**Instrumented test cold plate: product brief**

**Who needs it and why**
- Thermal laboratories that develop liquid cooling for server boards.
- They need a liquid-cooled plate carrying dummy heat loads and temperature sensors, to measure cooling on a bench before real boards exist.
- Volume: 30 a year.

**Heat map to copy (fixed by the boards)**
- One row of two sources, each 86 x 48 mm, centres 90 mm apart; at least 300 W each.
- One row of three sources, each 16 x 48 mm, centres 67 mm apart; at least 100 W each.
- Rows 87.5 mm apart, centre to centre.

**Rig it must fit**
- Coolant: inhibited 25% propylene glycol at 25 °C, 1 to 3 l/min, up to 3.5 bar.
- Two hoses, 10 mm bore and 17 mm outside, arrive about 125 mm apart at one short end.
- Power: 230 V mains, or 48 V DC at up to 30 A.
- Sensors: type K, IEC 60584.

**Targets**
- No load above 80 °C at full power.
- Coolant warms by at least 8 K at full power, for a usable heat balance.
- Pressure drop under 0.1 bar.
- No yielding at three times working pressure.
- No air held under the loads.
- Load face flat within 0.05 mm.
- Readings under the middle of each large source, in each small one, and at three or more points on the plate.
- With loads and hose fittings: within 340 x 200 mm and 45 mm high, to go under the bench's insulating cover. Leads and hoses not counted.
- Under 3.5 kg dry, controls included.

**Use and safety**
- Lies flat on an open bench; wiring must be safe to touch.
- Heating shuts off, and stays off until reset, if coolant stops, a load works loose or a sensor breaks.
- A failed heater is changed without disturbing the joint between load and plate.
- Loads move to the next plate with hand tools.

**Maker**
- Test-equipment firm with machining, sheet metal, welding, electronics and assembly, plus outside casting, extrusion, brazing, special welding, plating and catalogue suppliers.

## Design

**Heat and flow first**

The brief asks for 900 W. I want margin, and one heater type throughout, so I take 120 W units: three in each large load and one in each small one. That gives 360 W and 120 W, 1,080 W in all. At 1.6 l/min the glycol carries about 107 W/K, so it warms by 10 K, or 8.4 K at 900 W. At 2 l/min, 900 W would give under 7 K and spoil the heat balance, so 1.6 l/min is the rated flow.

The small sources have the higher flux: 120 W on 7.7 cm² is 16 W/cm², against 9 for the large ones. They get the cold coolant first.

**One chamber or a U**

The simplest cavity is one broad chamber under both rows. It would be about 120 mm wide, and its cover would span some 136 mm between joints. As a strip with fixed edges, a 4 mm cover then sees 0.5 x 0.35 x (136/4)² = 202 MPa at working pressure and three times that at proof. The load screws between the rows would also stand over coolant. Two parallel passes solve that, but one could starve while the flowmeter reads normally.

So I run the passes in series: a U, 33 mm wide, with a solid rib between. Coolant runs left under the small loads, through a 19 mm turn, and back under the large ones. Both ports fall on the right edge. The outlet is in line with its pass. The inlet sits 124.5 mm from it to suit the hoses, and opens into a pocket beside the first pass.

Drilled passages would need no cover, but in smooth 10 mm bores this flow stays laminar, with a warm layer on the wall. Round pins keep breaking that layer. I use 169 pins, 4 mm across and 8.7 mm long, in staggered rows of four and three. They add about 185 cm² to roughly 120 cm² of open channel roof. Beside the rows of three a lane 7.1 mm wide would let coolant slip past, so half pins on the walls bring it down to 3.4 mm, the same as the other gaps. A 3 mm cutter fits those gaps, and the depth is only 2.6 gap widths.

The tightest row leaves about 128 mm², so coolant passes it at 0.21 m/s. The 7 mm ports run at 0.69 m/s and should take most of the pressure drop.

**Closing it**

A bolted cover must hold 15,000 mm² x 0.35 MPa = 5.3 kN on a long seal, with its screws competing for the lands that the load screws need. Brazing would heat the whole plate and take away its temper. I choose a friction stir weld in 6061-T6. Copper would spread heat better, but the 0.78 litre of metal in plate and cover would weigh 7 kg instead of 2.1.

The lid is 4 mm thick, let in flush with 0.15 mm clearance on an 8 mm ledge. The tool's shoulder is 15.5 mm across, so its inner half stands on solid metal. The pins stop 0.3 mm short of the lid, so that it seats on the ledge and can't rock on them.

The thickness adds up as 4 lid, 9 channel and 7 heated wall: 20 mm. An Rp1/4 port at mid-height then has 3.4 mm of metal above and below, and the fitting's 17 mm hexagon just clears the bench. The top of the port bore lies 0.5 mm above the channel roof, so there is no step to hold air under the heated wall.

The outline follows. At the left, the turn, ledge and an 8 mm margin end 125 mm from centre. At the right, the port's tapping hole stops 4.5 mm short of the lid's seat. The plate comes to 250 x 180 mm.

**Loads that can be serviced**

Film heaters would have to be peeled off and bonded again. Cartridge heaters slide out. Standing upright, a 40 mm cartridge would pass the 45 mm height limit, so they lie flat in aluminium blocks 16 mm high. Sheath loading is 120 W / 10 cm² = 12 W/cm². Across a 0.02 mm radial gap that means about 90 K in air but 2 K in grease, so the bores are reamed to 8 H7 and greased.

Each large block has four deep ears for M4 x 25 screws. A small block is only as wide as two bores, so its screws must stand in line with the heater. They sit on 2.5 mm tabs, and the heater passes 0.4 mm above the screw head. All fourteen screws engage 9 mm in blind holes, with at least 4 mm of metal between hole and coolant.

Ears and tabs resting on the plate would add a twentieth to the contact of a large load and half to that of a small one, and heat would enter outside the footprints. So their undersides are cut back 0.5 mm, and only the 86 x 48 and 16 x 48 mm faces touch the plate. The tabs then bend, so their screws are tightened with a torque screwdriver to 0.3 N m. Each pulls about 0.3 / (0.2 x 0.004) = 375 N, and the two press a small block down with 1 MPa. The screw stands 6.5 mm from the block: 375 x 6.5 / (16 x 2.5² / 6) = 146 MPa in the tab, which yields near 275 MPa. Grease on the threads could raise the pull to 625 N and the stress to 244 MPa, still below yield.

A pull on the leads must not draw a heater out to burn up in air. On the large blocks an M3 screw and washer lap 1.4 mm over each heater's end; on the small ones an M3 set screw nips the sheath. All are reached with the blocks bolted down. A 5 mm vent behind each bore lets out air and grease, and takes a short punch if a heater sticks.

**Power, sensors and cut-out**

Mains would need only 5 A, but beside coolant on an open bench it needs earthing and guards. At 48 V the current is 1,080 / 48 = 22.5 A, inside the supply's 30 A. Each heater has its own fuse.

There are nine type K sensors: one in a groove to the middle of each large block's base, one in a well in each small block, and four cemented to the plate. A bought limit controller latches all heaters off if any sensor passes 80 °C or breaks. Since every block has its own sensor, a loose block shows too. The controller stands 145 mm beyond the plate's left edge, away from the hoses.

**Making and assembling thirty a year**

Dies and moulds don't pay at this number, so plate, lid and blocks are milled. The plate's seat, channel and pins are cut from below with 0.5 mm left on each face. After welding, both faces are skimmed, which takes out weld distortion. Ports and screw holes come last, because the weld tool's path overlaps the ports and needs solid metal. Barbs, hoses, clamps, heaters, sensors, screws, plugs and controller are catalogue parts.

Order: weld, skim, drill and tap, flush, leak test; taped barbs; large blocks with their sensors already cemented in; small blocks; screws; remaining sensors and foil; heaters and their keepers; hoses and clamps; controller and plugs.

**Check against the brief**

- Heat map and power: met, 360 W and 120 W a source against 300 and 100, through faces of 86 x 48 and 16 x 48 mm, with centres 90 and 67 mm apart and rows 87.5 mm apart.
- Loads under 80 °C: to be tested. With ears and tabs on the plate I would expect 65 to 69 °C at the hottest spots; cut back, the loads run hotter. Through a 0.05 mm grease film, at 20,000 W/m²K, a 3 mm tab would carry heat only √(167 x 0.003 / 20,000) = 5 mm outward, so two tabs would add 10 mm to a 48 mm face. Without them that face passes about a fifth more heat. Even if the whole 44 K above the incoming coolant grew by as much, the hottest spot would reach 78 °C.
- Coolant rise: met by calculation, 1,080 / 107 = 10 K at 1.6 l/min, against at least 8 K.
- Coolant on aluminium: not shown. The inhibitor must suit aluminium and the rig's loop hold no copper or brass; the buyer has yet to confirm both.
- Pressure drop: to be tested; estimate 0.02 bar.
- Three times working pressure: to be tested. The lid spans 49 mm between welds: 0.5 x 1.05 x (49/4)² = 79 MPa. At the corners it is about 54 mm across, at most 96 MPa. The parent metal yields near 275 MPa. The weld is weaker and sits where the bending peaks, so a proof test must settle it.
- No air under the loads: to be tested. The port edge has to be raised for the first fill, and air let out through both hoses.
- Flatness: to be tested after skimming.
- Readings: met, nine points, four of them on the plate. The sensor order must still name IEC 60584.
- Size: met, 304 x 180 mm over the barbs and 39 mm high, within 340 x 200 x 45 mm.
- Mass: met, about 3.1 kg with controller and plugs: 2.1 for plate and lid, 0.4 for blocks, 0.3 for controls and 0.3 for the rest. That leaves the leads 0.4 kg under the 3.5 kg limit.
- Safe wiring: not shown yet. 48 V DC is under the 60 V touch limit for dry places, provided the rig's supply is isolated from the mains, which is a question to the buyer.
- Cut-out: to be tested with the pump stopped, with a block loosened and with a sensor disconnected. It acts on sensor readings, and the hottest metal is somewhat hotter, so the trip point must come down from 80 °C by the difference measured.
- Heater change: met; the block stays bolted down.
- Moving the loads: met with hand tools, but the four plate sensors must be broken out of their cement.

One weak spot remains. Lying flat, the plate keeps about 30 of its 110 ml, so it must be tipped ports-down to drain before it is moved.

design.py (build123d, millimetres) builds the pieces and their assembly, and ends with product, the parts list, where each made piece names the folder of its shop programs. Its other words: bodies: what moves as one, the first standing still; joins: how the copies of a body hold; flexible: thin and springy; cables: drawn only; order: each copy with the way it comes from, and how far; in_place: wound, tied or threaded where it sits; yearly: how many are made in a year; spec: the ratings, loads, sizes and flows of such a product; tools: tool points with their payload.

FILE: design.py
"""Instrumented test cold plate: a stir-welded pin-fin plate under five heater blocks."""
import math

from build123d import *


# Plate
PLATE_L, PLATE_W = 250, 180
PLATE_T, LID_T, CHANNEL_H = 20, 4, 9  # the channel's roof lies below the top of the ports' bores, so air leaves with the flow
LEDGE, LID_GAP = 8, 0.15  # the stirring tool's shoulder, 15.5 across, stands wholly on solid metal
EDGE_BREAK = 0.3
SKIM = 0.5  # machining stock on plate and lid until they are welded
SCREW_D, SCREW_PITCH, SCREW_CLEAR = 4, 0.7, 4.5  # M4
PAN_HEADS = {4: (8, 3.1, 1.8, (4.4, 1)), 3: (5.6, 2.4, 1.3, (3, 0.7))}  # across, high, edge radius, cross
LONG_SCREW, SHORT_SCREW, SCREW_DEPTH = 25, 12, 11  # in blind holes in solid lands

# Heater blocks; the films of thermal grease under them and round the heaters are left out
BLOCK_W, BLOCK_H = 48, 16
LARGE_L, LARGE_PITCH, LARGE_Y = 86, 90, 57.5
EAR_W, EAR_SPAN, EAR_R, EAR_ROOT_R = 8, 64, 1.5, 3.5
EAR_PITCH_X, EAR_PITCH_Y = LARGE_L - EAR_W, 55
SMALL_L, SMALL_PITCH, SMALL_Y = 16, 67, -30
TAB_SPAN, TAB_T, TAB_PITCH = 74, 3, 61  # a heater slides out over the head of the tab's screw, tightened to 0.3 N m
RELIEF = 0.5  # cut from under ears and tabs, so that only the sources' own faces touch the plate
GROOVE = 1.2  # takes a thermocouple to the middle of a large block's base
WELL_D, WELL_DEPTH, WELL_AT = 1.5, 8, (-5, 20)  # takes a thermocouple into a small block, under its foil

# Cartridge heaters
HEATER_PITCH = 24
HEATER_D, HEATER_L, HEATER_Z, HEATER_PLAY = 8, 40, 10.5, 0.04  # in an H7 bore
BORE_DEPTH, VENT_D, DRILL_POINT = 41, 5, 140  # the vent lets air and grease out, and a punch in
LOCK_D, LOCK_PITCH = 3, 0.5  # the M3 screws that keep the heaters in, all reached with the blocks bolted down
SET_L, SET_INSET = 4, 4  # a set screw in a small block's side, nipped to 0.1 N m on the heater's cold end
KEEPER_L, KEEPER_DEPTH, KEEPER_OFF = 6, 7, 5  # a screw aslant below each bore of a large block
WASHER_ID, WASHER_OD, WASHER_T = 3.2, 9, 0.8  # its washer laps over the heater's end
LEAD_D, LEAD_PITCH, LEAD_STUB = 2.2, 2.6, 1
VOLTS, HEATER_WATTS = 48, 120

# Coolant ports: ISO 7-1, a taper R1/4 barb sealed with tape in an Rp1/4 port, for hose of 10 bore
INLET_Y, OUTLET_Y, PORT_Z = -67, LARGE_Y, PLATE_T / 2
PIPE_D, PIPE_PITCH = 13.157, 1.337
PORT_DEPTH, PORT_BORE, ENGAGED = 15, 7, 9  # 11 of full thread behind the tap's lead
TAP_DRILL_D, TAP_DRILL_DEPTH = 11.5, 17.5  # Rp1/4 has a minor diameter of 11.445 +-0.104
THREAD_L, NECK_L, HEX_AF, HEX_L = 12, 13, 17, 13
BARB_L, TOOTH_D, TOOTH_PITCH, TOOTH_RAMP, TOOTH_LAND, TEETH = 28, 11, 7, 4, 0.5, 3
THREAD_CHAMFER, HEX_CHAMFER, NOSE_D = 1.5, 0.8, 9
HOSE_ID, HOSE_OD = 10, 17
HOSE_L = 70  # drawn cut short; it runs on to the rig
CLAMP_AT, CLAMP_W, BAND_T, CLAMP_BITE = 14, 9, 0.8, 0.4
BOLT_AT, LUG_D, LUG_PITCH = HOSE_OD / 2 + 2, 6, 8
TAPE_T = 0.7

# U channel, one pass under each row of blocks
PASS_W = 33
TURN_X, RIB_X, POCKET_X, END_X, POCKET_Y = -109, -90, 75, 95, -74
END_R, RIB_R, TURN_R = 8, 5, 16

# Round pins in staggered rows of four and three; half pins on the walls beside the short rows leave no lane past them
PIN_D, PIN_PITCH, ROW_PITCH, FIRST_ROW_X = 4, 7.4, 7, -84
ROOT_R = PASS_W / 2 - 2 * PIN_PITCH  # where a half pin meets the wall
TIP_GAP = 0.3  # so that the lid seats on its ledge and cannot rock on the pins
PIN_FIELDS = [(LARGE_Y, 25), (SMALL_Y, 23)]  # middle of the pass, rows

# Sensors
WIRE_D, PROBE_D, PROBE_L, FOIL_T = 0.8, 1, 30, 0.2
SPOT_D, SPOT_H, SPOTS = 6, 1.5, [(-47, SMALL_Y), (16, SMALL_Y), (80, SMALL_Y), (-91.5, 45)]
STRIP_L, STRIP_W, PATCH, LONG_PATCH = 62, 12, 13, 26
FOIL_DROP = 2.5  # ends above the vents
FLAG_L, FLAG_W = 24, 22
FLAGS = [(-106, -8, 26, -28), (-22, -57, 38, -14), (27, -42, 24, -22), (33, -89, 24, 25),  # x, y, z, angle
         (-38, -105, 27, -15), (35, -103, 31, -10)]

# The leads and sensor wires end in two latching plugs, in a limit controller on the bench at the plate's dry end
LIMITER, LIMITER_X, TRIP_C = (48, 120, 36), -270, 80  # any sensor that passes TRIP_C or breaks cuts all heaters until it is reset
PLUG_L, PLUG_H, PLUG_Z, PLUG_IN = 22, 10, 24, 10
CONTACT_D, CONTACT_L = 0.8, 8  # the sockets' pins; the crimped sleeves that take them are drawn as wire
HEATER_PLUG_W, HEATER_PLUG_Y, POLE_PITCH = 42, 0, 4.2
SENSOR_PLUG_W, SENSOR_PLUG_Y, SENSOR_PITCH = 28, -40, 3
SOCKET_WALL, CATCH, LATCH_W = 1.2, 0.6, 6
SUPPLY, SUPPLY_AT, SUPPLY_D, SUPPLY_PITCH = (48, 36, 16), (-140, 175), 4.8, 16  # to the rig's 48 V supply
GLAND_Y, GLAND_Z, GLAND_L = 40, 14, 10

ON_BASE = (Align.CENTER, Align.CENTER, Align.MIN)
HANGING = (Align.CENTER, Align.CENTER, Align.MAX)


def row(pitch, count, middle=0):
    return [middle + pitch * (i - (count - 1) / 2) for i in range(count)]


LARGE_XS, SMALL_XS, HEATER_XS = row(LARGE_PITCH, 2), row(SMALL_PITCH, 3), row(HEATER_PITCH, 3)
EAR_HOLES = [(x, y) for x in row(EAR_PITCH_X, 2) for y in row(EAR_PITCH_Y, 2)]
LARGE_SCREWS = [(middle + x, LARGE_Y + y) for middle in LARGE_XS for x, y in EAR_HOLES]
SMALL_SCREWS = [(x, y) for x in SMALL_XS for y in row(TAB_PITCH, 2, SMALL_Y)]
KEEPER_XS, KEEPER_Z = [x - math.copysign(KEEPER_OFF, x) for x in HEATER_XS], HEATER_Z - KEEPER_OFF
PINS = [(FIRST_ROW_X + i * ROW_PITCH, y) for middle, rows in PIN_FIELDS for i in range(rows)
        for y in row(PIN_PITCH, 4 - i % 2, middle)]
HALF_PINS = [(FIRST_ROW_X + i * ROW_PITCH, y, angle) for middle, rows in PIN_FIELDS for i in range(1, rows, 2)
             for y, angle in zip(row(PASS_W, 2, middle), (0, 180))]
HEATER_POLES = [(y, z) for y in row(POLE_PITCH, 9) for z in row(POLE_PITCH, 2)]
SENSOR_POLES = [(y, 0) for y in row(SENSOR_PITCH, 9)]
PASSAGE_L = PLATE_L / 2 - END_X + 2
HEX_END = NECK_L + HEX_L
BARB_TIP = HEX_END + BARB_L


def channel_corners(grow, rib_r):
    """x, y and radius, anticlockwise."""
    half, end_r, turn_r = PASS_W / 2 + grow, END_R + grow, TURN_R + grow
    turn, rib, pocket, end, front = TURN_X - grow, RIB_X + grow, POCKET_X - grow, END_X + grow, POCKET_Y - grow
    return [(end, LARGE_Y + half, end_r), (turn, LARGE_Y + half, turn_r), (turn, SMALL_Y - half, turn_r),
            (pocket, SMALL_Y - half, rib_r), (pocket, front, end_r), (end, front, end_r), (end, SMALL_Y + half, end_r),
            (rib, SMALL_Y + half, rib_r), (rib, LARGE_Y - half, rib_r), (end, LARGE_Y - half, end_r)]


CHANNEL, SEAT = channel_corners(0, RIB_R), channel_corners(LEDGE, LEDGE)


def rounded_outline(corners):
    with BuildSketch() as outline:
        Polygon(*[(x, y) for x, y, _ in corners], align=None)
        for x, y, radius in corners:
            fillet(outline.vertices().sort_by_distance((x, y, 0))[0], radius)
    return outline.sketch


def half_pin():  # stands toward +y on a wall along x
    r, foot = PIN_D / 2, PIN_D / 2 + ROOT_R
    with BuildSketch() as outline:
        with BuildLine():
            Line((-foot, 0), (foot, 0))
            RadiusArc((foot, 0), (r, ROOT_R), ROOT_R)
            CenterArc((0, ROOT_R), r, 0, 180)
            RadiusArc((-r, ROOT_R), (-foot, 0), ROOT_R)
        make_face()
    return outline.sketch


def make_plate():
    channel, wall_pin = rounded_outline(CHANNEL), half_pin()
    with BuildPart() as plate:
        Box(PLATE_L, PLATE_W, PLATE_T, align=ON_BASE)
        chamfer(plate.edges().filter_by(Plane.XY), EDGE_BREAK)
        extrude(rounded_outline(SEAT), LID_T, mode=Mode.SUBTRACT)
        extrude(channel, LID_T + TIP_GAP, mode=Mode.SUBTRACT)
        with BuildSketch():
            add(channel)
            with Locations(PINS):
                Circle(PIN_D / 2, mode=Mode.SUBTRACT)
            with Locations([Pos(x, y) * Rot(Z=angle) for x, y, angle in HALF_PINS]):
                add(wall_pin, mode=Mode.SUBTRACT)
        extrude(amount=LID_T + CHANNEL_H, mode=Mode.SUBTRACT)
        with Locations(Plane.YZ.offset(PLATE_L / 2)), Locations((INLET_Y, PORT_Z), (OUTLET_Y, PORT_Z)):
            CounterBoreHole(TAP_DRILL_D / 2, PIPE_D / 2, PORT_DEPTH, TAP_DRILL_DEPTH)  # Rp1/4
            Hole(PORT_BORE / 2, PASSAGE_L)
        with Locations(Plane.XY.offset(PLATE_T)), Locations(LARGE_SCREWS + SMALL_SCREWS):
            Hole(SCREW_D / 2, SCREW_DEPTH)
    return plate.part


def make_lid():  # flush in the underside; the weld runs out on the rib, where the tool's exit hole is left out
    with BuildPart() as lid:
        with BuildSketch():
            add(rounded_outline(SEAT))
            offset(amount=-LID_GAP)
        extrude(amount=LID_T)
    return lid.part


def make_large_block():
    with BuildPart() as block:
        Box(LARGE_L, BLOCK_W, RELIEF, align=ON_BASE)
        with BuildSketch(Plane.XY.offset(RELIEF)) as outline:
            Rectangle(LARGE_L, EAR_SPAN)
            Rectangle(LARGE_L - 2 * EAR_W, EAR_SPAN, mode=Mode.SUBTRACT)
            Rectangle(LARGE_L - 2 * EAR_W, BLOCK_W)
            fillet(outline.vertices().group_by(lambda v: abs(v.Y))[0], EAR_ROOT_R)
            fillet(outline.vertices().group_by(lambda v: abs(v.Y))[-1], EAR_R)
            with Locations(EAR_HOLES):
                Circle(SCREW_CLEAR / 2, mode=Mode.SUBTRACT)
        extrude(amount=BLOCK_H - RELIEF)
        with Locations([Pos(x, BLOCK_W / 2, HEATER_Z) * Rot(X=-90) for x in HEATER_XS]):
            Hole(HEATER_D / 2, BORE_DEPTH)
            with Locations((0, 0, -BORE_DEPTH)):
                CounterSinkHole(VENT_D / 2, HEATER_D / 2, BLOCK_W - BORE_DEPTH, DRILL_POINT)
        with Locations([Pos(x, BLOCK_W / 2, KEEPER_Z) * Rot(X=-90) for x in KEEPER_XS]):
            Hole(LOCK_D / 2, KEEPER_DEPTH)
        with BuildSketch():
            SlotCenterPoint((0, -BLOCK_W / 2), (0, 0), GROOVE)
        extrude(amount=GROOVE, mode=Mode.SUBTRACT)
    return block.part


def make_small_block():
    with BuildPart() as block:
        Box(SMALL_L, BLOCK_W, BLOCK_H, align=ON_BASE)
        with Locations((0, 0, RELIEF)):
            Box(SMALL_L, TAB_SPAN, TAB_T - RELIEF, align=ON_BASE)
        with GridLocations(0, TAB_PITCH, 1, 2):
            Hole(SCREW_CLEAR / 2)
        with Locations(Pos(0, -BLOCK_W / 2, HEATER_Z) * Rot(X=90)):
            Hole(HEATER_D / 2, BORE_DEPTH)
            with Locations((0, 0, -BORE_DEPTH)):
                CounterSinkHole(VENT_D / 2, HEATER_D / 2, BLOCK_W - BORE_DEPTH, DRILL_POINT)
        with Locations(Pos(SMALL_L / 2, SET_INSET - BLOCK_W / 2, HEATER_Z) * Rot(Y=90)):
            Hole(LOCK_D / 2, SMALL_L / 2)
        with Locations((*WELL_AT, BLOCK_H)):
            Hole(WELL_D / 2, WELL_DEPTH)
    return block.part


def barb_teeth():
    """Radius and height along the hose end, from its tip to the hexagon."""
    points = []
    for i in range(TEETH):
        start = BARB_TIP - i * TOOTH_PITCH
        back = start - TOOTH_RAMP - TOOTH_LAND
        points += [((HOSE_ID if i else NOSE_D) / 2, start), (TOOTH_D / 2, start - TOOTH_RAMP), (TOOTH_D / 2, back), (HOSE_ID / 2, back)]
    return points + [(HOSE_ID / 2, HEX_END)]


def make_barb():  # z = 0 lies in the plate's edge; the taper thread is drawn parallel
    with BuildPart() as barb:
        with BuildSketch(Plane.XZ):
            flat = HEX_AF / 2
            Polygon((PORT_BORE / 2, BARB_TIP), *barb_teeth(), (flat, HEX_END), (flat + 2, HEX_END - HEX_CHAMFER),
                    (flat + 2, NECK_L + HEX_CHAMFER), (flat, NECK_L), (PIPE_D / 2, NECK_L),
                    (PIPE_D / 2, THREAD_CHAMFER - ENGAGED), (PIPE_D / 2 - THREAD_CHAMFER, -ENGAGED),  # R1/4
                    (PORT_BORE / 2, -ENGAGED), align=None)
        revolve(axis=Axis.Z)
        with BuildSketch():
            RegularPolygon(HEX_AF / 2, 6, major_radius=False)
        extrude(amount=BARB_TIP, both=True, mode=Mode.INTERSECT)
    return barb.part


def make_sleeve(bore, outside, length):  # hose, washer, and wound thread tape
    with BuildPart() as sleeve:
        Cylinder(outside / 2, length, align=ON_BASE)
        Hole(bore / 2)
    return sleeve.part


def make_hose_clamp():  # band, lugs and M4 screw drawn as one
    with BuildPart() as clamp:
        Cylinder(HOSE_OD / 2 - CLAMP_BITE + BAND_T, CLAMP_W)
        with Locations((HOSE_OD / 2, 0)):
            Box(8, 12, CLAMP_W / 3, mode=Mode.SUBTRACT)  # window in the band
        with Locations((0, -BOLT_AT)):
            with GridLocations(LUG_PITCH, 0, 2, 1):
                Cylinder(LUG_D / 2, CLAMP_W + 2)
            Cylinder(SCREW_D / 2, HOSE_OD, rotation=(0, 90, 0))
        with BuildSketch(Plane.YZ.offset((LUG_PITCH + LUG_D) / 2)), Locations((-BOLT_AT, 0)):
            RegularPolygon(3.5, 6, major_radius=False)
        extrude(amount=3)
        Hole(HOSE_OD / 2 - CLAMP_BITE)
    return clamp.part


def make_heater():  # the lead end is at z = 0
    with BuildPart() as heater:
        Cylinder((HEATER_D - HEATER_PLAY) / 2, HEATER_L, align=HANGING)
        with GridLocations(LEAD_PITCH, 0, 2, 1):
            Cylinder(LEAD_D / 2, LEAD_STUB, align=ON_BASE)
    return heater.part


def make_pan_screw(d, length):
    head_d, head_h, edge_r, cross = PAN_HEADS[d]
    with BuildPart() as screw:
        Cylinder(head_d / 2, head_h, align=ON_BASE)
        fillet(screw.edges().sort_by(Axis.Z)[-1], edge_r)
        Cylinder(d / 2, length, align=HANGING)
        with BuildSketch(Plane.XY.offset(head_h)):
            Rectangle(*cross)
            Rectangle(*cross, rotation=90)
        extrude(amount=-d / 2, mode=Mode.SUBTRACT)
    return screw.part


def make_set_screw():
    with BuildPart() as screw:
        Cylinder(LOCK_D / 2, SET_L, align=HANGING)
        chamfer(screw.edges().sort_by(Axis.Z)[0], 0.35)
        with BuildSketch():
            RegularPolygon(0.75, 6, major_radius=False)
        extrude(amount=-1.5, mode=Mode.SUBTRACT)
    return screw.part


def make_probe(length):  # the tip is at z = 0
    with BuildPart() as probe:
        Cylinder(PROBE_D / 2, length, align=ON_BASE)
    return probe.part


def make_spot():  # a thermocouple bead in its drop of cement
    with BuildPart() as spot:
        Cylinder(SPOT_D / 2, SPOT_H, align=ON_BASE)
        fillet(spot.edges().sort_by(Axis.Z)[-1], 1.2)
    return spot.part


def make_foil(length, width):  # on a block's top, folded down over its -y edge
    with BuildPart() as foil:
        with BuildSketch(Plane.YZ):
            Polygon((0, 0), (0, -FOIL_DROP), (-FOIL_T, -FOIL_DROP), (-FOIL_T, FOIL_T), (width, FOIL_T), (width, 0), align=None)
        extrude(amount=length / 2, both=True)
    return foil.part


def make_flag():  # folded round a wire that runs along y
    with BuildPart() as flag:
        with BuildSketch(Plane.XZ):
            Rectangle(FLAG_L, FOIL_T, align=(Align.MIN, Align.CENTER))
            Circle(WIRE_D / 2 + FOIL_T)
        extrude(amount=FLAG_W / 2, both=True)
    return flag.part


def make_plug(size, poles, wire_d, latch=True):  # the wires enter at x = 0
    with BuildPart() as plug:
        Box(*size, align=(Align.MAX, Align.CENTER, Align.CENTER))
        with Locations(Plane.YZ), Locations(poles):
            Hole(wire_d / 2)
        if latch:
            with BuildSketch(Plane.XZ), Locations((0, PLUG_H / 2)):
                tip, under = PLUG_IN - PLUG_L - 4, SOCKET_WALL + CATCH
                Polygon((0, 0), (0, under + 1), (tip - 2, under + 1), (tip - 2, under), (tip, SOCKET_WALL),
                        (tip, under), (-2, under), (-2, 0), align=None)
            extrude(amount=LATCH_W / 2, both=True)
    return plug.part


def make_limiter():  # its sockets and glands stand on the face at x = 0; the inside is left out
    depth, _, height = LIMITER
    outward = (Align.MIN, Align.CENTER, Align.CENTER)
    with BuildPart() as limiter:
        Box(*LIMITER, align=(Align.MAX, Align.CENTER, Align.MIN))
        fillet(limiter.edges().filter_by(Axis.Z), 4)
        with Locations((-depth / 4, 0, height)), GridLocations(0, 12, 1, len(HEATERS)):
            Cylinder(5, 5, align=ON_BASE)  # a fuse for each heater
        with Locations((-depth * 3 / 4, 0, height)):
            Box(14, 28, 5, align=ON_BASE)  # switch
            with Locations((0, -30)):
                Cylinder(5, 4, align=ON_BASE)  # reset button
        for y, width, poles in ((HEATER_PLUG_Y, HEATER_PLUG_W, HEATER_POLES), (SENSOR_PLUG_Y, SENSOR_PLUG_W, SENSOR_POLES)):
            with Locations((0, y, PLUG_Z)):
                Box(PLUG_IN, width + 2 * SOCKET_WALL, PLUG_H + 2 * SOCKET_WALL, align=outward)
                Box(PLUG_IN, width, PLUG_H, align=outward, mode=Mode.SUBTRACT)
                with Locations(Plane.YZ), Locations(poles):
                    Cylinder(CONTACT_D / 2, CONTACT_L, align=ON_BASE)
                with Locations((PLUG_IN - 4, 0, PLUG_H / 2 + SOCKET_WALL + CATCH / 2)):
                    Box(2, LATCH_W, CATCH, align=outward)
        with BuildSketch(Plane.YZ), Locations([(y, GLAND_Z) for y in row(SUPPLY_PITCH, 2, GLAND_Y)]):
            RegularPolygon(7.5, 6)
            Circle(SUPPLY_D / 2, mode=Mode.SUBTRACT)
        extrude(amount=GLAND_L)
    return limiter.part


TOP, BLOCK_TOP, LEAD_Z = PLATE_T, PLATE_T + BLOCK_H, PLATE_T + HEATER_Z
PORTS = [Pos(PLATE_L / 2, y, PORT_Z) * Rot(Y=90) for y in (INLET_Y, OUTLET_Y)]
# x and y of each heater's lead end, and the way along y that its leads leave
HEATERS = ([(middle + x, LARGE_Y + BLOCK_W / 2, 1) for middle in LARGE_XS for x in HEATER_XS]
           + [(x, SMALL_Y - BLOCK_W / 2, -1) for x in SMALL_XS])
FLAG_PLACES = [Pos(x, y, z) * Rot(Z=angle) for x, y, z, angle in FLAGS]
KEEPERS = [Pos(middle + x, LARGE_Y + BLOCK_W / 2, TOP + KEEPER_Z) * Rot(X=-90) for middle in LARGE_XS for x in KEEPER_XS]
SET_X = (HEATER_D - HEATER_PLAY) / 2 + SET_L
WELLS = [(x + WELL_AT[0], SMALL_Y + WELL_AT[1]) for x in SMALL_XS]
PATCHES = [Pos(x, SMALL_Y + BLOCK_W / 2, BLOCK_TOP) * Rot(Z=180) for x in SMALL_XS]
PLUG_X = LIMITER_X + PLUG_L

if __name__ == "__main__":
    plate, lid, large, small, barb = make_plate(), make_lid(), make_large_block(), make_small_block(), make_barb()
    tape, hose = make_sleeve(PIPE_D, PIPE_D + 2 * TAPE_T, NECK_L), make_sleeve(HOSE_ID, HOSE_OD, HOSE_L)
    clamp, heater, set_screw = make_hose_clamp(), make_heater(), make_set_screw()
    long_screw, short_screw = make_pan_screw(SCREW_D, LONG_SCREW), make_pan_screw(SCREW_D, SHORT_SCREW)
    keeper, washer = make_pan_screw(LOCK_D, KEEPER_L), make_sleeve(WASHER_ID, WASHER_OD, WASHER_T)
    base_probe, well_probe, spot, flag = make_probe(PROBE_L), make_probe(WELL_DEPTH), make_spot(), make_flag()
    strip, patch, long_patch = make_foil(STRIP_L, STRIP_W), make_foil(PATCH, PATCH), make_foil(PATCH, LONG_PATCH)
    heater_plug = make_plug((PLUG_L, HEATER_PLUG_W, PLUG_H), HEATER_POLES, LEAD_D)
    sensor_plug = make_plug((PLUG_L, SENSOR_PLUG_W, PLUG_H), SENSOR_POLES, PROBE_D)
    supply_plug = make_plug(SUPPLY, [(y, 0) for y in row(SUPPLY_PITCH, 2)], SUPPLY_D, latch=False)
    assembly = Compound(children=[
        Pos() * plate,  # Cold plate-1
        Pos() * lid,  # Lid-1
        *[Pos(x, LARGE_Y, TOP) * large for x in LARGE_XS],  # Large block
        *[Pos(x, SMALL_Y, TOP) * small for x in SMALL_XS],  # Small block
        *[Pos(x, y, BLOCK_TOP) * long_screw for x, y in LARGE_SCREWS],  # Long screw
        *[Pos(x, y, TOP + TAB_T) * short_screw for x, y in SMALL_SCREWS],  # Short screw
        *[Pos(x, y, LEAD_Z) * Rot(X=-90 * way) * heater for x, y, way in HEATERS],  # Heater
        *[place * washer for place in KEEPERS],  # Keeper washer
        *[place * Pos(Z=WASHER_T) * keeper for place in KEEPERS],  # Keeper screw
        *[Pos(x + SET_X, SMALL_Y - BLOCK_W / 2 + SET_INSET, LEAD_Z) * Rot(Y=90) * set_screw for x in SMALL_XS],  # Set screw
        *[port * barb for port in PORTS],  # Hose barb
        *[port * tape for port in PORTS],  # Thread tape
        *[port * Pos(Z=HEX_END) * hose for port in PORTS],  # Hose
        *[port * Pos(Z=HEX_END + CLAMP_AT) * Rot(Y=180) * clamp for port in PORTS],  # Hose clamp
        *[Pos(x, LARGE_Y, TOP + GROOVE / 2) * Rot(X=90) * base_probe for x in LARGE_XS],  # Base thermocouple
        *[Pos(x, y, BLOCK_TOP - WELL_DEPTH) * well_probe for x, y in WELLS],  # Block thermocouple
        *[Pos(x, y, TOP) * spot for x, y in SPOTS],  # Plate thermocouple
        *[Pos(x, LARGE_Y - BLOCK_W / 2, BLOCK_TOP) * strip for x in LARGE_XS],  # Foil strip
        *[place * patch for place in PATCHES[::2]],  # Foil patch
        PATCHES[1] * long_patch,  # Long foil patch-1
        *[place * flag for place in FLAG_PLACES],  # Wire tag
        Pos(LIMITER_X, 0) * make_limiter(),  # Limit controller-1
        Pos(PLUG_X, HEATER_PLUG_Y, PLUG_Z) * heater_plug,  # Heater plug-1
        Pos(PLUG_X, SENSOR_PLUG_Y, PLUG_Z) * sensor_plug,  # Sensor plug-1
        Pos(*SUPPLY_AT, SUPPLY[2] / 2) * Rot(Z=-90) * supply_plug,  # Supply plug-1
    ])


def cable(d, finish, *points):
    """A cable that runs smoothly through the points."""
    p = [Vector(point) for point in points]
    ways = [(p[min(i + 1, len(p) - 1)] - p[max(i - 1, 0)]).normalized() for i in range(len(p))]
    return {"d": d, "finish": finish, "through": [["plate", list(at), list(way)] for at, way in zip(p, ways)]}


def into(plug_y, pole):
    """The last points of a wire: through its plug to the socket's pin."""
    return [(x, plug_y + pole[0], PLUG_Z + pole[1]) for x in (PLUG_X + 10, PLUG_X, LIMITER_X + CONTACT_L)]


def to_plug(x, lane, height, plug_y, pole):
    """The rest of a wire that leaves the plate at x: to the left at y = lane, and round the plate's corner."""
    y = plug_y + pole[0]
    return [(x - 20, lane, height), (-155, lane, height), (-55 - abs(lane), (lane + y) / 2, height),
            (PLUG_X + 28, y + lane / 12, PLUG_Z), *into(plug_y, pole)]


def heater_leads():
    ends = [(x + side * LEAD_PITCH / 2, y + way * LEAD_STUB, side) for x, y, way in HEATERS for side in (-1, 1)]
    far = [[(x, y, LEAD_Z), (x + side, y + 15, LEAD_Z), (x + 2 * side, y + 28, LEAD_Z), *to_plug(x, lane, 20, HEATER_PLUG_Y, pole)]
           for (x, y, side), lane, pole in zip(ends[:12], row(LEAD_D, 12, 138), HEATER_POLES[6:])]
    near = [[(x, y, LEAD_Z), (x + side * 5, y - 6, LEAD_Z), (x + spread, -PLATE_W / 2, LEAD_Z - 2), (x + spread, -108, LEAD_Z - 6),
             *to_plug(x + spread, lane, 16, HEATER_PLUG_Y, pole)]
            for (x, y, side), spread, lane, pole in zip(ends[12:], (-38, 18, -40, 22, -22, 13), row(-LEAD_D, 6, -132), HEATER_POLES[5::-1])]
    return [cable(LEAD_D, "light grey plastic", *points) for points in far + near]


def sensor_wires():
    """Type K pairs: one from inside each of the five blocks, and four from the plate."""
    low, high = TOP + WIRE_D, BLOCK_TOP + WIRE_D / 2
    bases, wells, spots = [(x, LARGE_Y - PROBE_L, TOP + GROOVE / 2) for x in LARGE_XS], [(*at, high) for at in WELLS], [(*at, low) for at in SPOTS]
    tags = [[(place * Pos(Y=y)).position for y in (FLAG_W / 2, 0, -FLAG_W / 2)] for place in FLAG_PLACES]
    left = [spots[3], (-92, 28, low), (-95, 14, low + 2), *tags[0], (-123, -29, low + 2), (-146, -35, 14), (-190, -31, 7)]
    front = [
        [wells[0], (-58, -20, high), (-57, -60, low + 2), (-48, -94, low)],
        [spots[0], (-20, -33, low), (-17, -55, low), (-31, -82, low + 2), *tags[4]],
        [wells[1], (-13, -26, high + 1), *tags[1], (-30, -96, low + 4)],
        [bases[0], (-31, 17, low), (-13, -15, low), (-11, -55, low), (-10, -94, low)],
        [spots[1], (25, -28, low + 1), *tags[2], (20, -70, low), (18, -94, low)],
        [bases[1], (56, 16, low), (55, -15, low), (52, -58, low), (31, -70, low + 1), *tags[3]],
        [wells[2], (58, -20, high), (56, -56, low + 8), (46, -76, low + 11), *tags[5]],
        [spots[2], (89, -40, low), (97, -70, low), (97, -96, low)],
    ]
    runs = [left + into(SENSOR_PLUG_Y, SENSOR_POLES[-1])]
    runs += [run + to_plug(Vector(run[-1]).X, lane, 6, SENSOR_PLUG_Y, pole) for run, lane, pole in zip(front, row(-1, 8, -146), SENSOR_POLES[-2::-1])]
    return [cable(WIRE_D, "light grey plastic", *points) for points in runs]


def supply_cables():
    """Plus and minus, 6 mm2, from the limit controller's glands to the supply plug."""
    x, y = SUPPLY_AT
    return [cable(SUPPLY_D, "black rubber", (LIMITER_X, GLAND_Y + k, GLAND_Z), (LIMITER_X + 25, GLAND_Y + k, GLAND_Z), (-180, 55 + k / 2, 4),
                  (-153 - k / 2, 119, 4), (x - k, y - 15, SUPPLY[2] / 2), (x - k, y + 10, SUPPLY[2] / 2)) for k in row(SUPPLY_PITCH, 2)]


AL = "aluminium 6061-T6"


def copies(name, first, last):
    return [f"{name}-{i}" for i in range(first, last + 1)]


MOUTH_X = PLATE_L / 2 + HEX_END + HOSE_L - 2
UP, DOWN, RIGHT, BEHIND = [0, 0, 1], [0, 0, -1], [1, 0, 0], [0, 1, 0]
FOILS, PLUGS = ["Foil patch-1", "Long foil patch-1", "Foil patch-2"], ["Heater plug-1", "Sensor plug-1"]
product = {
    "name": "Instrumented test cold plate",
    "yearly": 30,
    "pieces": {
        "Cold plate": {"folder": "plate", "material": AL, "finish": "aluminium",
                       "threads": [{"male": False, "d": PIPE_D, "pitch": PIPE_PITCH, "from": [PLATE_L / 2, y, PORT_Z],
                                    "to": [PLATE_L / 2 - PORT_DEPTH, y, PORT_Z]} for y in (INLET_Y, OUTLET_Y)]},
        "Lid": {"folder": "lid", "material": AL, "finish": "aluminium"},
        "Large block": {"folder": "large_block", "material": AL, "finish": "aluminium"},
        "Small block": {"folder": "small_block", "material": AL, "finish": "aluminium"},
        "Hose barb": {"bought": "long hose tail R1/4 x 10, hexagon 17, stainless 316", "material": "stainless steel 316", "finish": "stainless steel",
                      "threads": [{"male": True, "d": PIPE_D, "pitch": PIPE_PITCH, "from": [0, 0, -ENGAGED], "to": [0, 0, THREAD_L - ENGAGED]}]},
        "Long screw": {"bought": f"ISO7045 M4x{LONG_SCREW}", "finish": "stainless steel"},
        "Short screw": {"bought": f"ISO7045 M4x{SHORT_SCREW}", "finish": "stainless steel"},
        "Set screw": {"bought": f"ISO4026 M3x{SET_L}", "finish": "stainless steel"},
        "Keeper screw": {"bought": f"ISO7045 M3x{KEEPER_L}", "finish": "stainless steel"},
        "Keeper washer": {"bought": "large washer ISO 7093, 3.2 x 9 x 0.8", "material": "stainless steel 304", "finish": "stainless steel"},
        "Heater": {"bought": f"cartridge heater {HEATER_D} x {HEATER_L}, {VOLTS} V {HEATER_WATTS} W, leads 600", "material": "stainless steel 304", "finish": "stainless steel", "grams": 11},
        "Thread tape": {"bought": "PTFE thread seal tape 12 mm", "material": "PTFE", "finish": "white plastic", "flexible": True},
        "Hose": {"bought": "reinforced EPDM coolant hose 10 x 17, 20 bar", "material": "rubber EPDM", "finish": "black rubber"},
        "Hose clamp": {"bought": "screw hose clamp 16-18, band 9, stainless", "material": "stainless steel 304", "finish": "stainless steel", "grams": 10},
        "Base thermocouple": {"bought": "type K glass-braid wire thermocouple, 1 mm", "material": "glass", "finish": "light grey plastic"},
        "Plate thermocouple": {"bought": "type K cement-on thermocouple", "material": "epoxy", "finish": "light grey plastic"},
        "Block thermocouple": {"bought": "type K glass-braid wire thermocouple, 1 mm, short tip", "material": "glass", "finish": "light grey plastic"},
        **{name: {"bought": f"adhesive aluminium foil tape, {length} long", "material": "aluminium", "finish": "aluminium"}
           for name, length in (("Foil strip", STRIP_L), ("Foil patch", PATCH), ("Long foil patch", LONG_PATCH))},
        "Wire tag": {"bought": "paper flag label", "material": "paper", "finish": "white paint"},
        "Limit controller": {"bought": f"temperature limit controller 48 V 30 A with switch, nine fused outputs, nine logged type K inputs and latching thermal cut-out at {TRIP_C} C",
                             "finish": "grey plastic", "grams": 250},
        "Heater plug": {"bought": "latching plug, 2 x 9 poles, pitch 4.2, 6 A a pole", "material": "PA6 V0", "finish": "white plastic", "grams": 10},
        "Sensor plug": {"bought": "latching type K thermocouple plug, 9 pairs", "material": "PA6 V0", "finish": "green plastic", "grams": 8},
        "Supply plug": {"bought": "two-pole DC power plug 48 V 50 A", "finish": "grey plastic", "grams": 35},
    },
    "bodies": {"plate": ["Cold plate-1"]},
    "joins": [
        ["Lid-1", "Cold plate-1", "stir"],
        # the tape is wound on, and also seals between the engaged flanks, where it is not drawn
        *[[f"Thread tape-{i}", f"Hose barb-{i}", "tie"] for i in (1, 2)],
        *[[f"Hose-{i}", f"Hose barb-{i}", "clamp"] for i in (1, 2)],
        *[[f"Hose clamp-{i}", f"Hose-{i}", "clamp"] for i in (1, 2)],
        *[[f"Base thermocouple-{i}", f"Large block-{i}", "glue"] for i in (1, 2)],
        *[[f"Foil strip-{i}", f"Large block-{i}", "glue"] for i in (1, 2)],
        *[[f"Plate thermocouple-{i}", "Cold plate-1", "glue"] for i in (1, 2, 3, 4)],
        *[[f"Block thermocouple-{i}", f"Small block-{i}", "glue"] for i in (1, 2, 3)],
        *[[foil, f"Small block-{i}", "glue"] for i, foil in enumerate(FOILS, 1)],
        *[[plug, "Limit controller-1", "snap"] for plug in PLUGS],
    ],
    "cables": heater_leads() + sensor_wires() + supply_cables(),
    "order": [
        {"put": ["Cold plate-1"]},
        {"put": ["Lid-1"], "from": DOWN, "travel": 10},
        *[step for i in (1, 2) for step in (
            {"group": f"taped barb {i}", "steps": [{"put": [f"Hose barb-{i}"]}, {"put": [f"Thread tape-{i}"], "in_place": "wound"}]},
            {"put": [f"@taped barb {i}"], "from": RIGHT, "travel": 15})],
        *[step for i in (1, 2) for step in (
            {"group": f"large load {i}", "steps": [{"put": [f"Large block-{i}"]}, {"put": [f"Base thermocouple-{i}"], "from": DOWN, "travel": 5}]},
            {"put": [f"@large load {i}"], "from": UP, "travel": 20})],
        {"put": copies("Small block", 1, 3), "from": UP, "travel": 20},
        {"put": copies("Long screw", 1, 8) + copies("Short screw", 1, 6), "from": UP, "travel": 30},
        {"put": copies("Block thermocouple", 1, 3) + copies("Plate thermocouple", 1, 4), "from": UP, "travel": 25},
        {"put": copies("Foil strip", 1, 2) + FOILS, "from": UP, "travel": 10},
        {"put": copies("Heater", 1, 6), "from": BEHIND, "travel": 55},
        {"put": copies("Keeper washer", 1, 6), "from": BEHIND, "travel": 10},
        {"put": copies("Keeper screw", 1, 6), "from": BEHIND, "travel": 15},
        {"put": copies("Heater", 7, 9), "from": [0, -1, 0], "travel": 55},
        {"put": copies("Set screw", 1, 3), "from": RIGHT, "travel": 10},
        {"put": copies("Hose", 1, 2), "from": RIGHT, "travel": 35},
        {"put": copies("Hose clamp", 1, 2), "from": RIGHT, "travel": 70},
        {"put": ["Limit controller-1", "Supply plug-1"], "from": UP, "travel": 50},
        {"put": PLUGS, "from": RIGHT, "travel": 15},
        {"put": copies("Wire tag", 1, len(FLAGS)), "from": UP, "travel": 20},  # folded round their wires and stuck shut
    ],
    "spec": {
        "volts": VOLTS, "watts": HEATER_WATTS * len(HEATERS), "grams": 3100,
        "hot": {name: 78 for name in copies("Heater", 1, len(HEATERS))},  # sheath, at full power and flow
        "mates": [["Cold plate-1", "Rp1/4"]],
        "loop": {"of": "PG25", "lpm": 1.6, "bar": 3.5, "inlet": 25, "drop_bar": 0.02},  # inhibited for aluminium; the loop holds no copper or brass
        "flows": [{"of": "PG25", "bar": 3.5, "bore": PORT_BORE,
                   "in": [MOUTH_X, INLET_Y, PORT_Z], "out": [MOUTH_X, OUTLET_Y, PORT_Z]}],
        # unplugged, and drained with its ports tipped down, the plate is drawn 30 off its hoses and lifted away
        "swap": {"pull": [-1, 0, 0], "grip": "Cold plate-1", "tools": True, "undo": copies("Hose clamp", 1, 2)},
        "loads": [{"in": "Cold plate-1", "bar": 3.5}],
    },
}
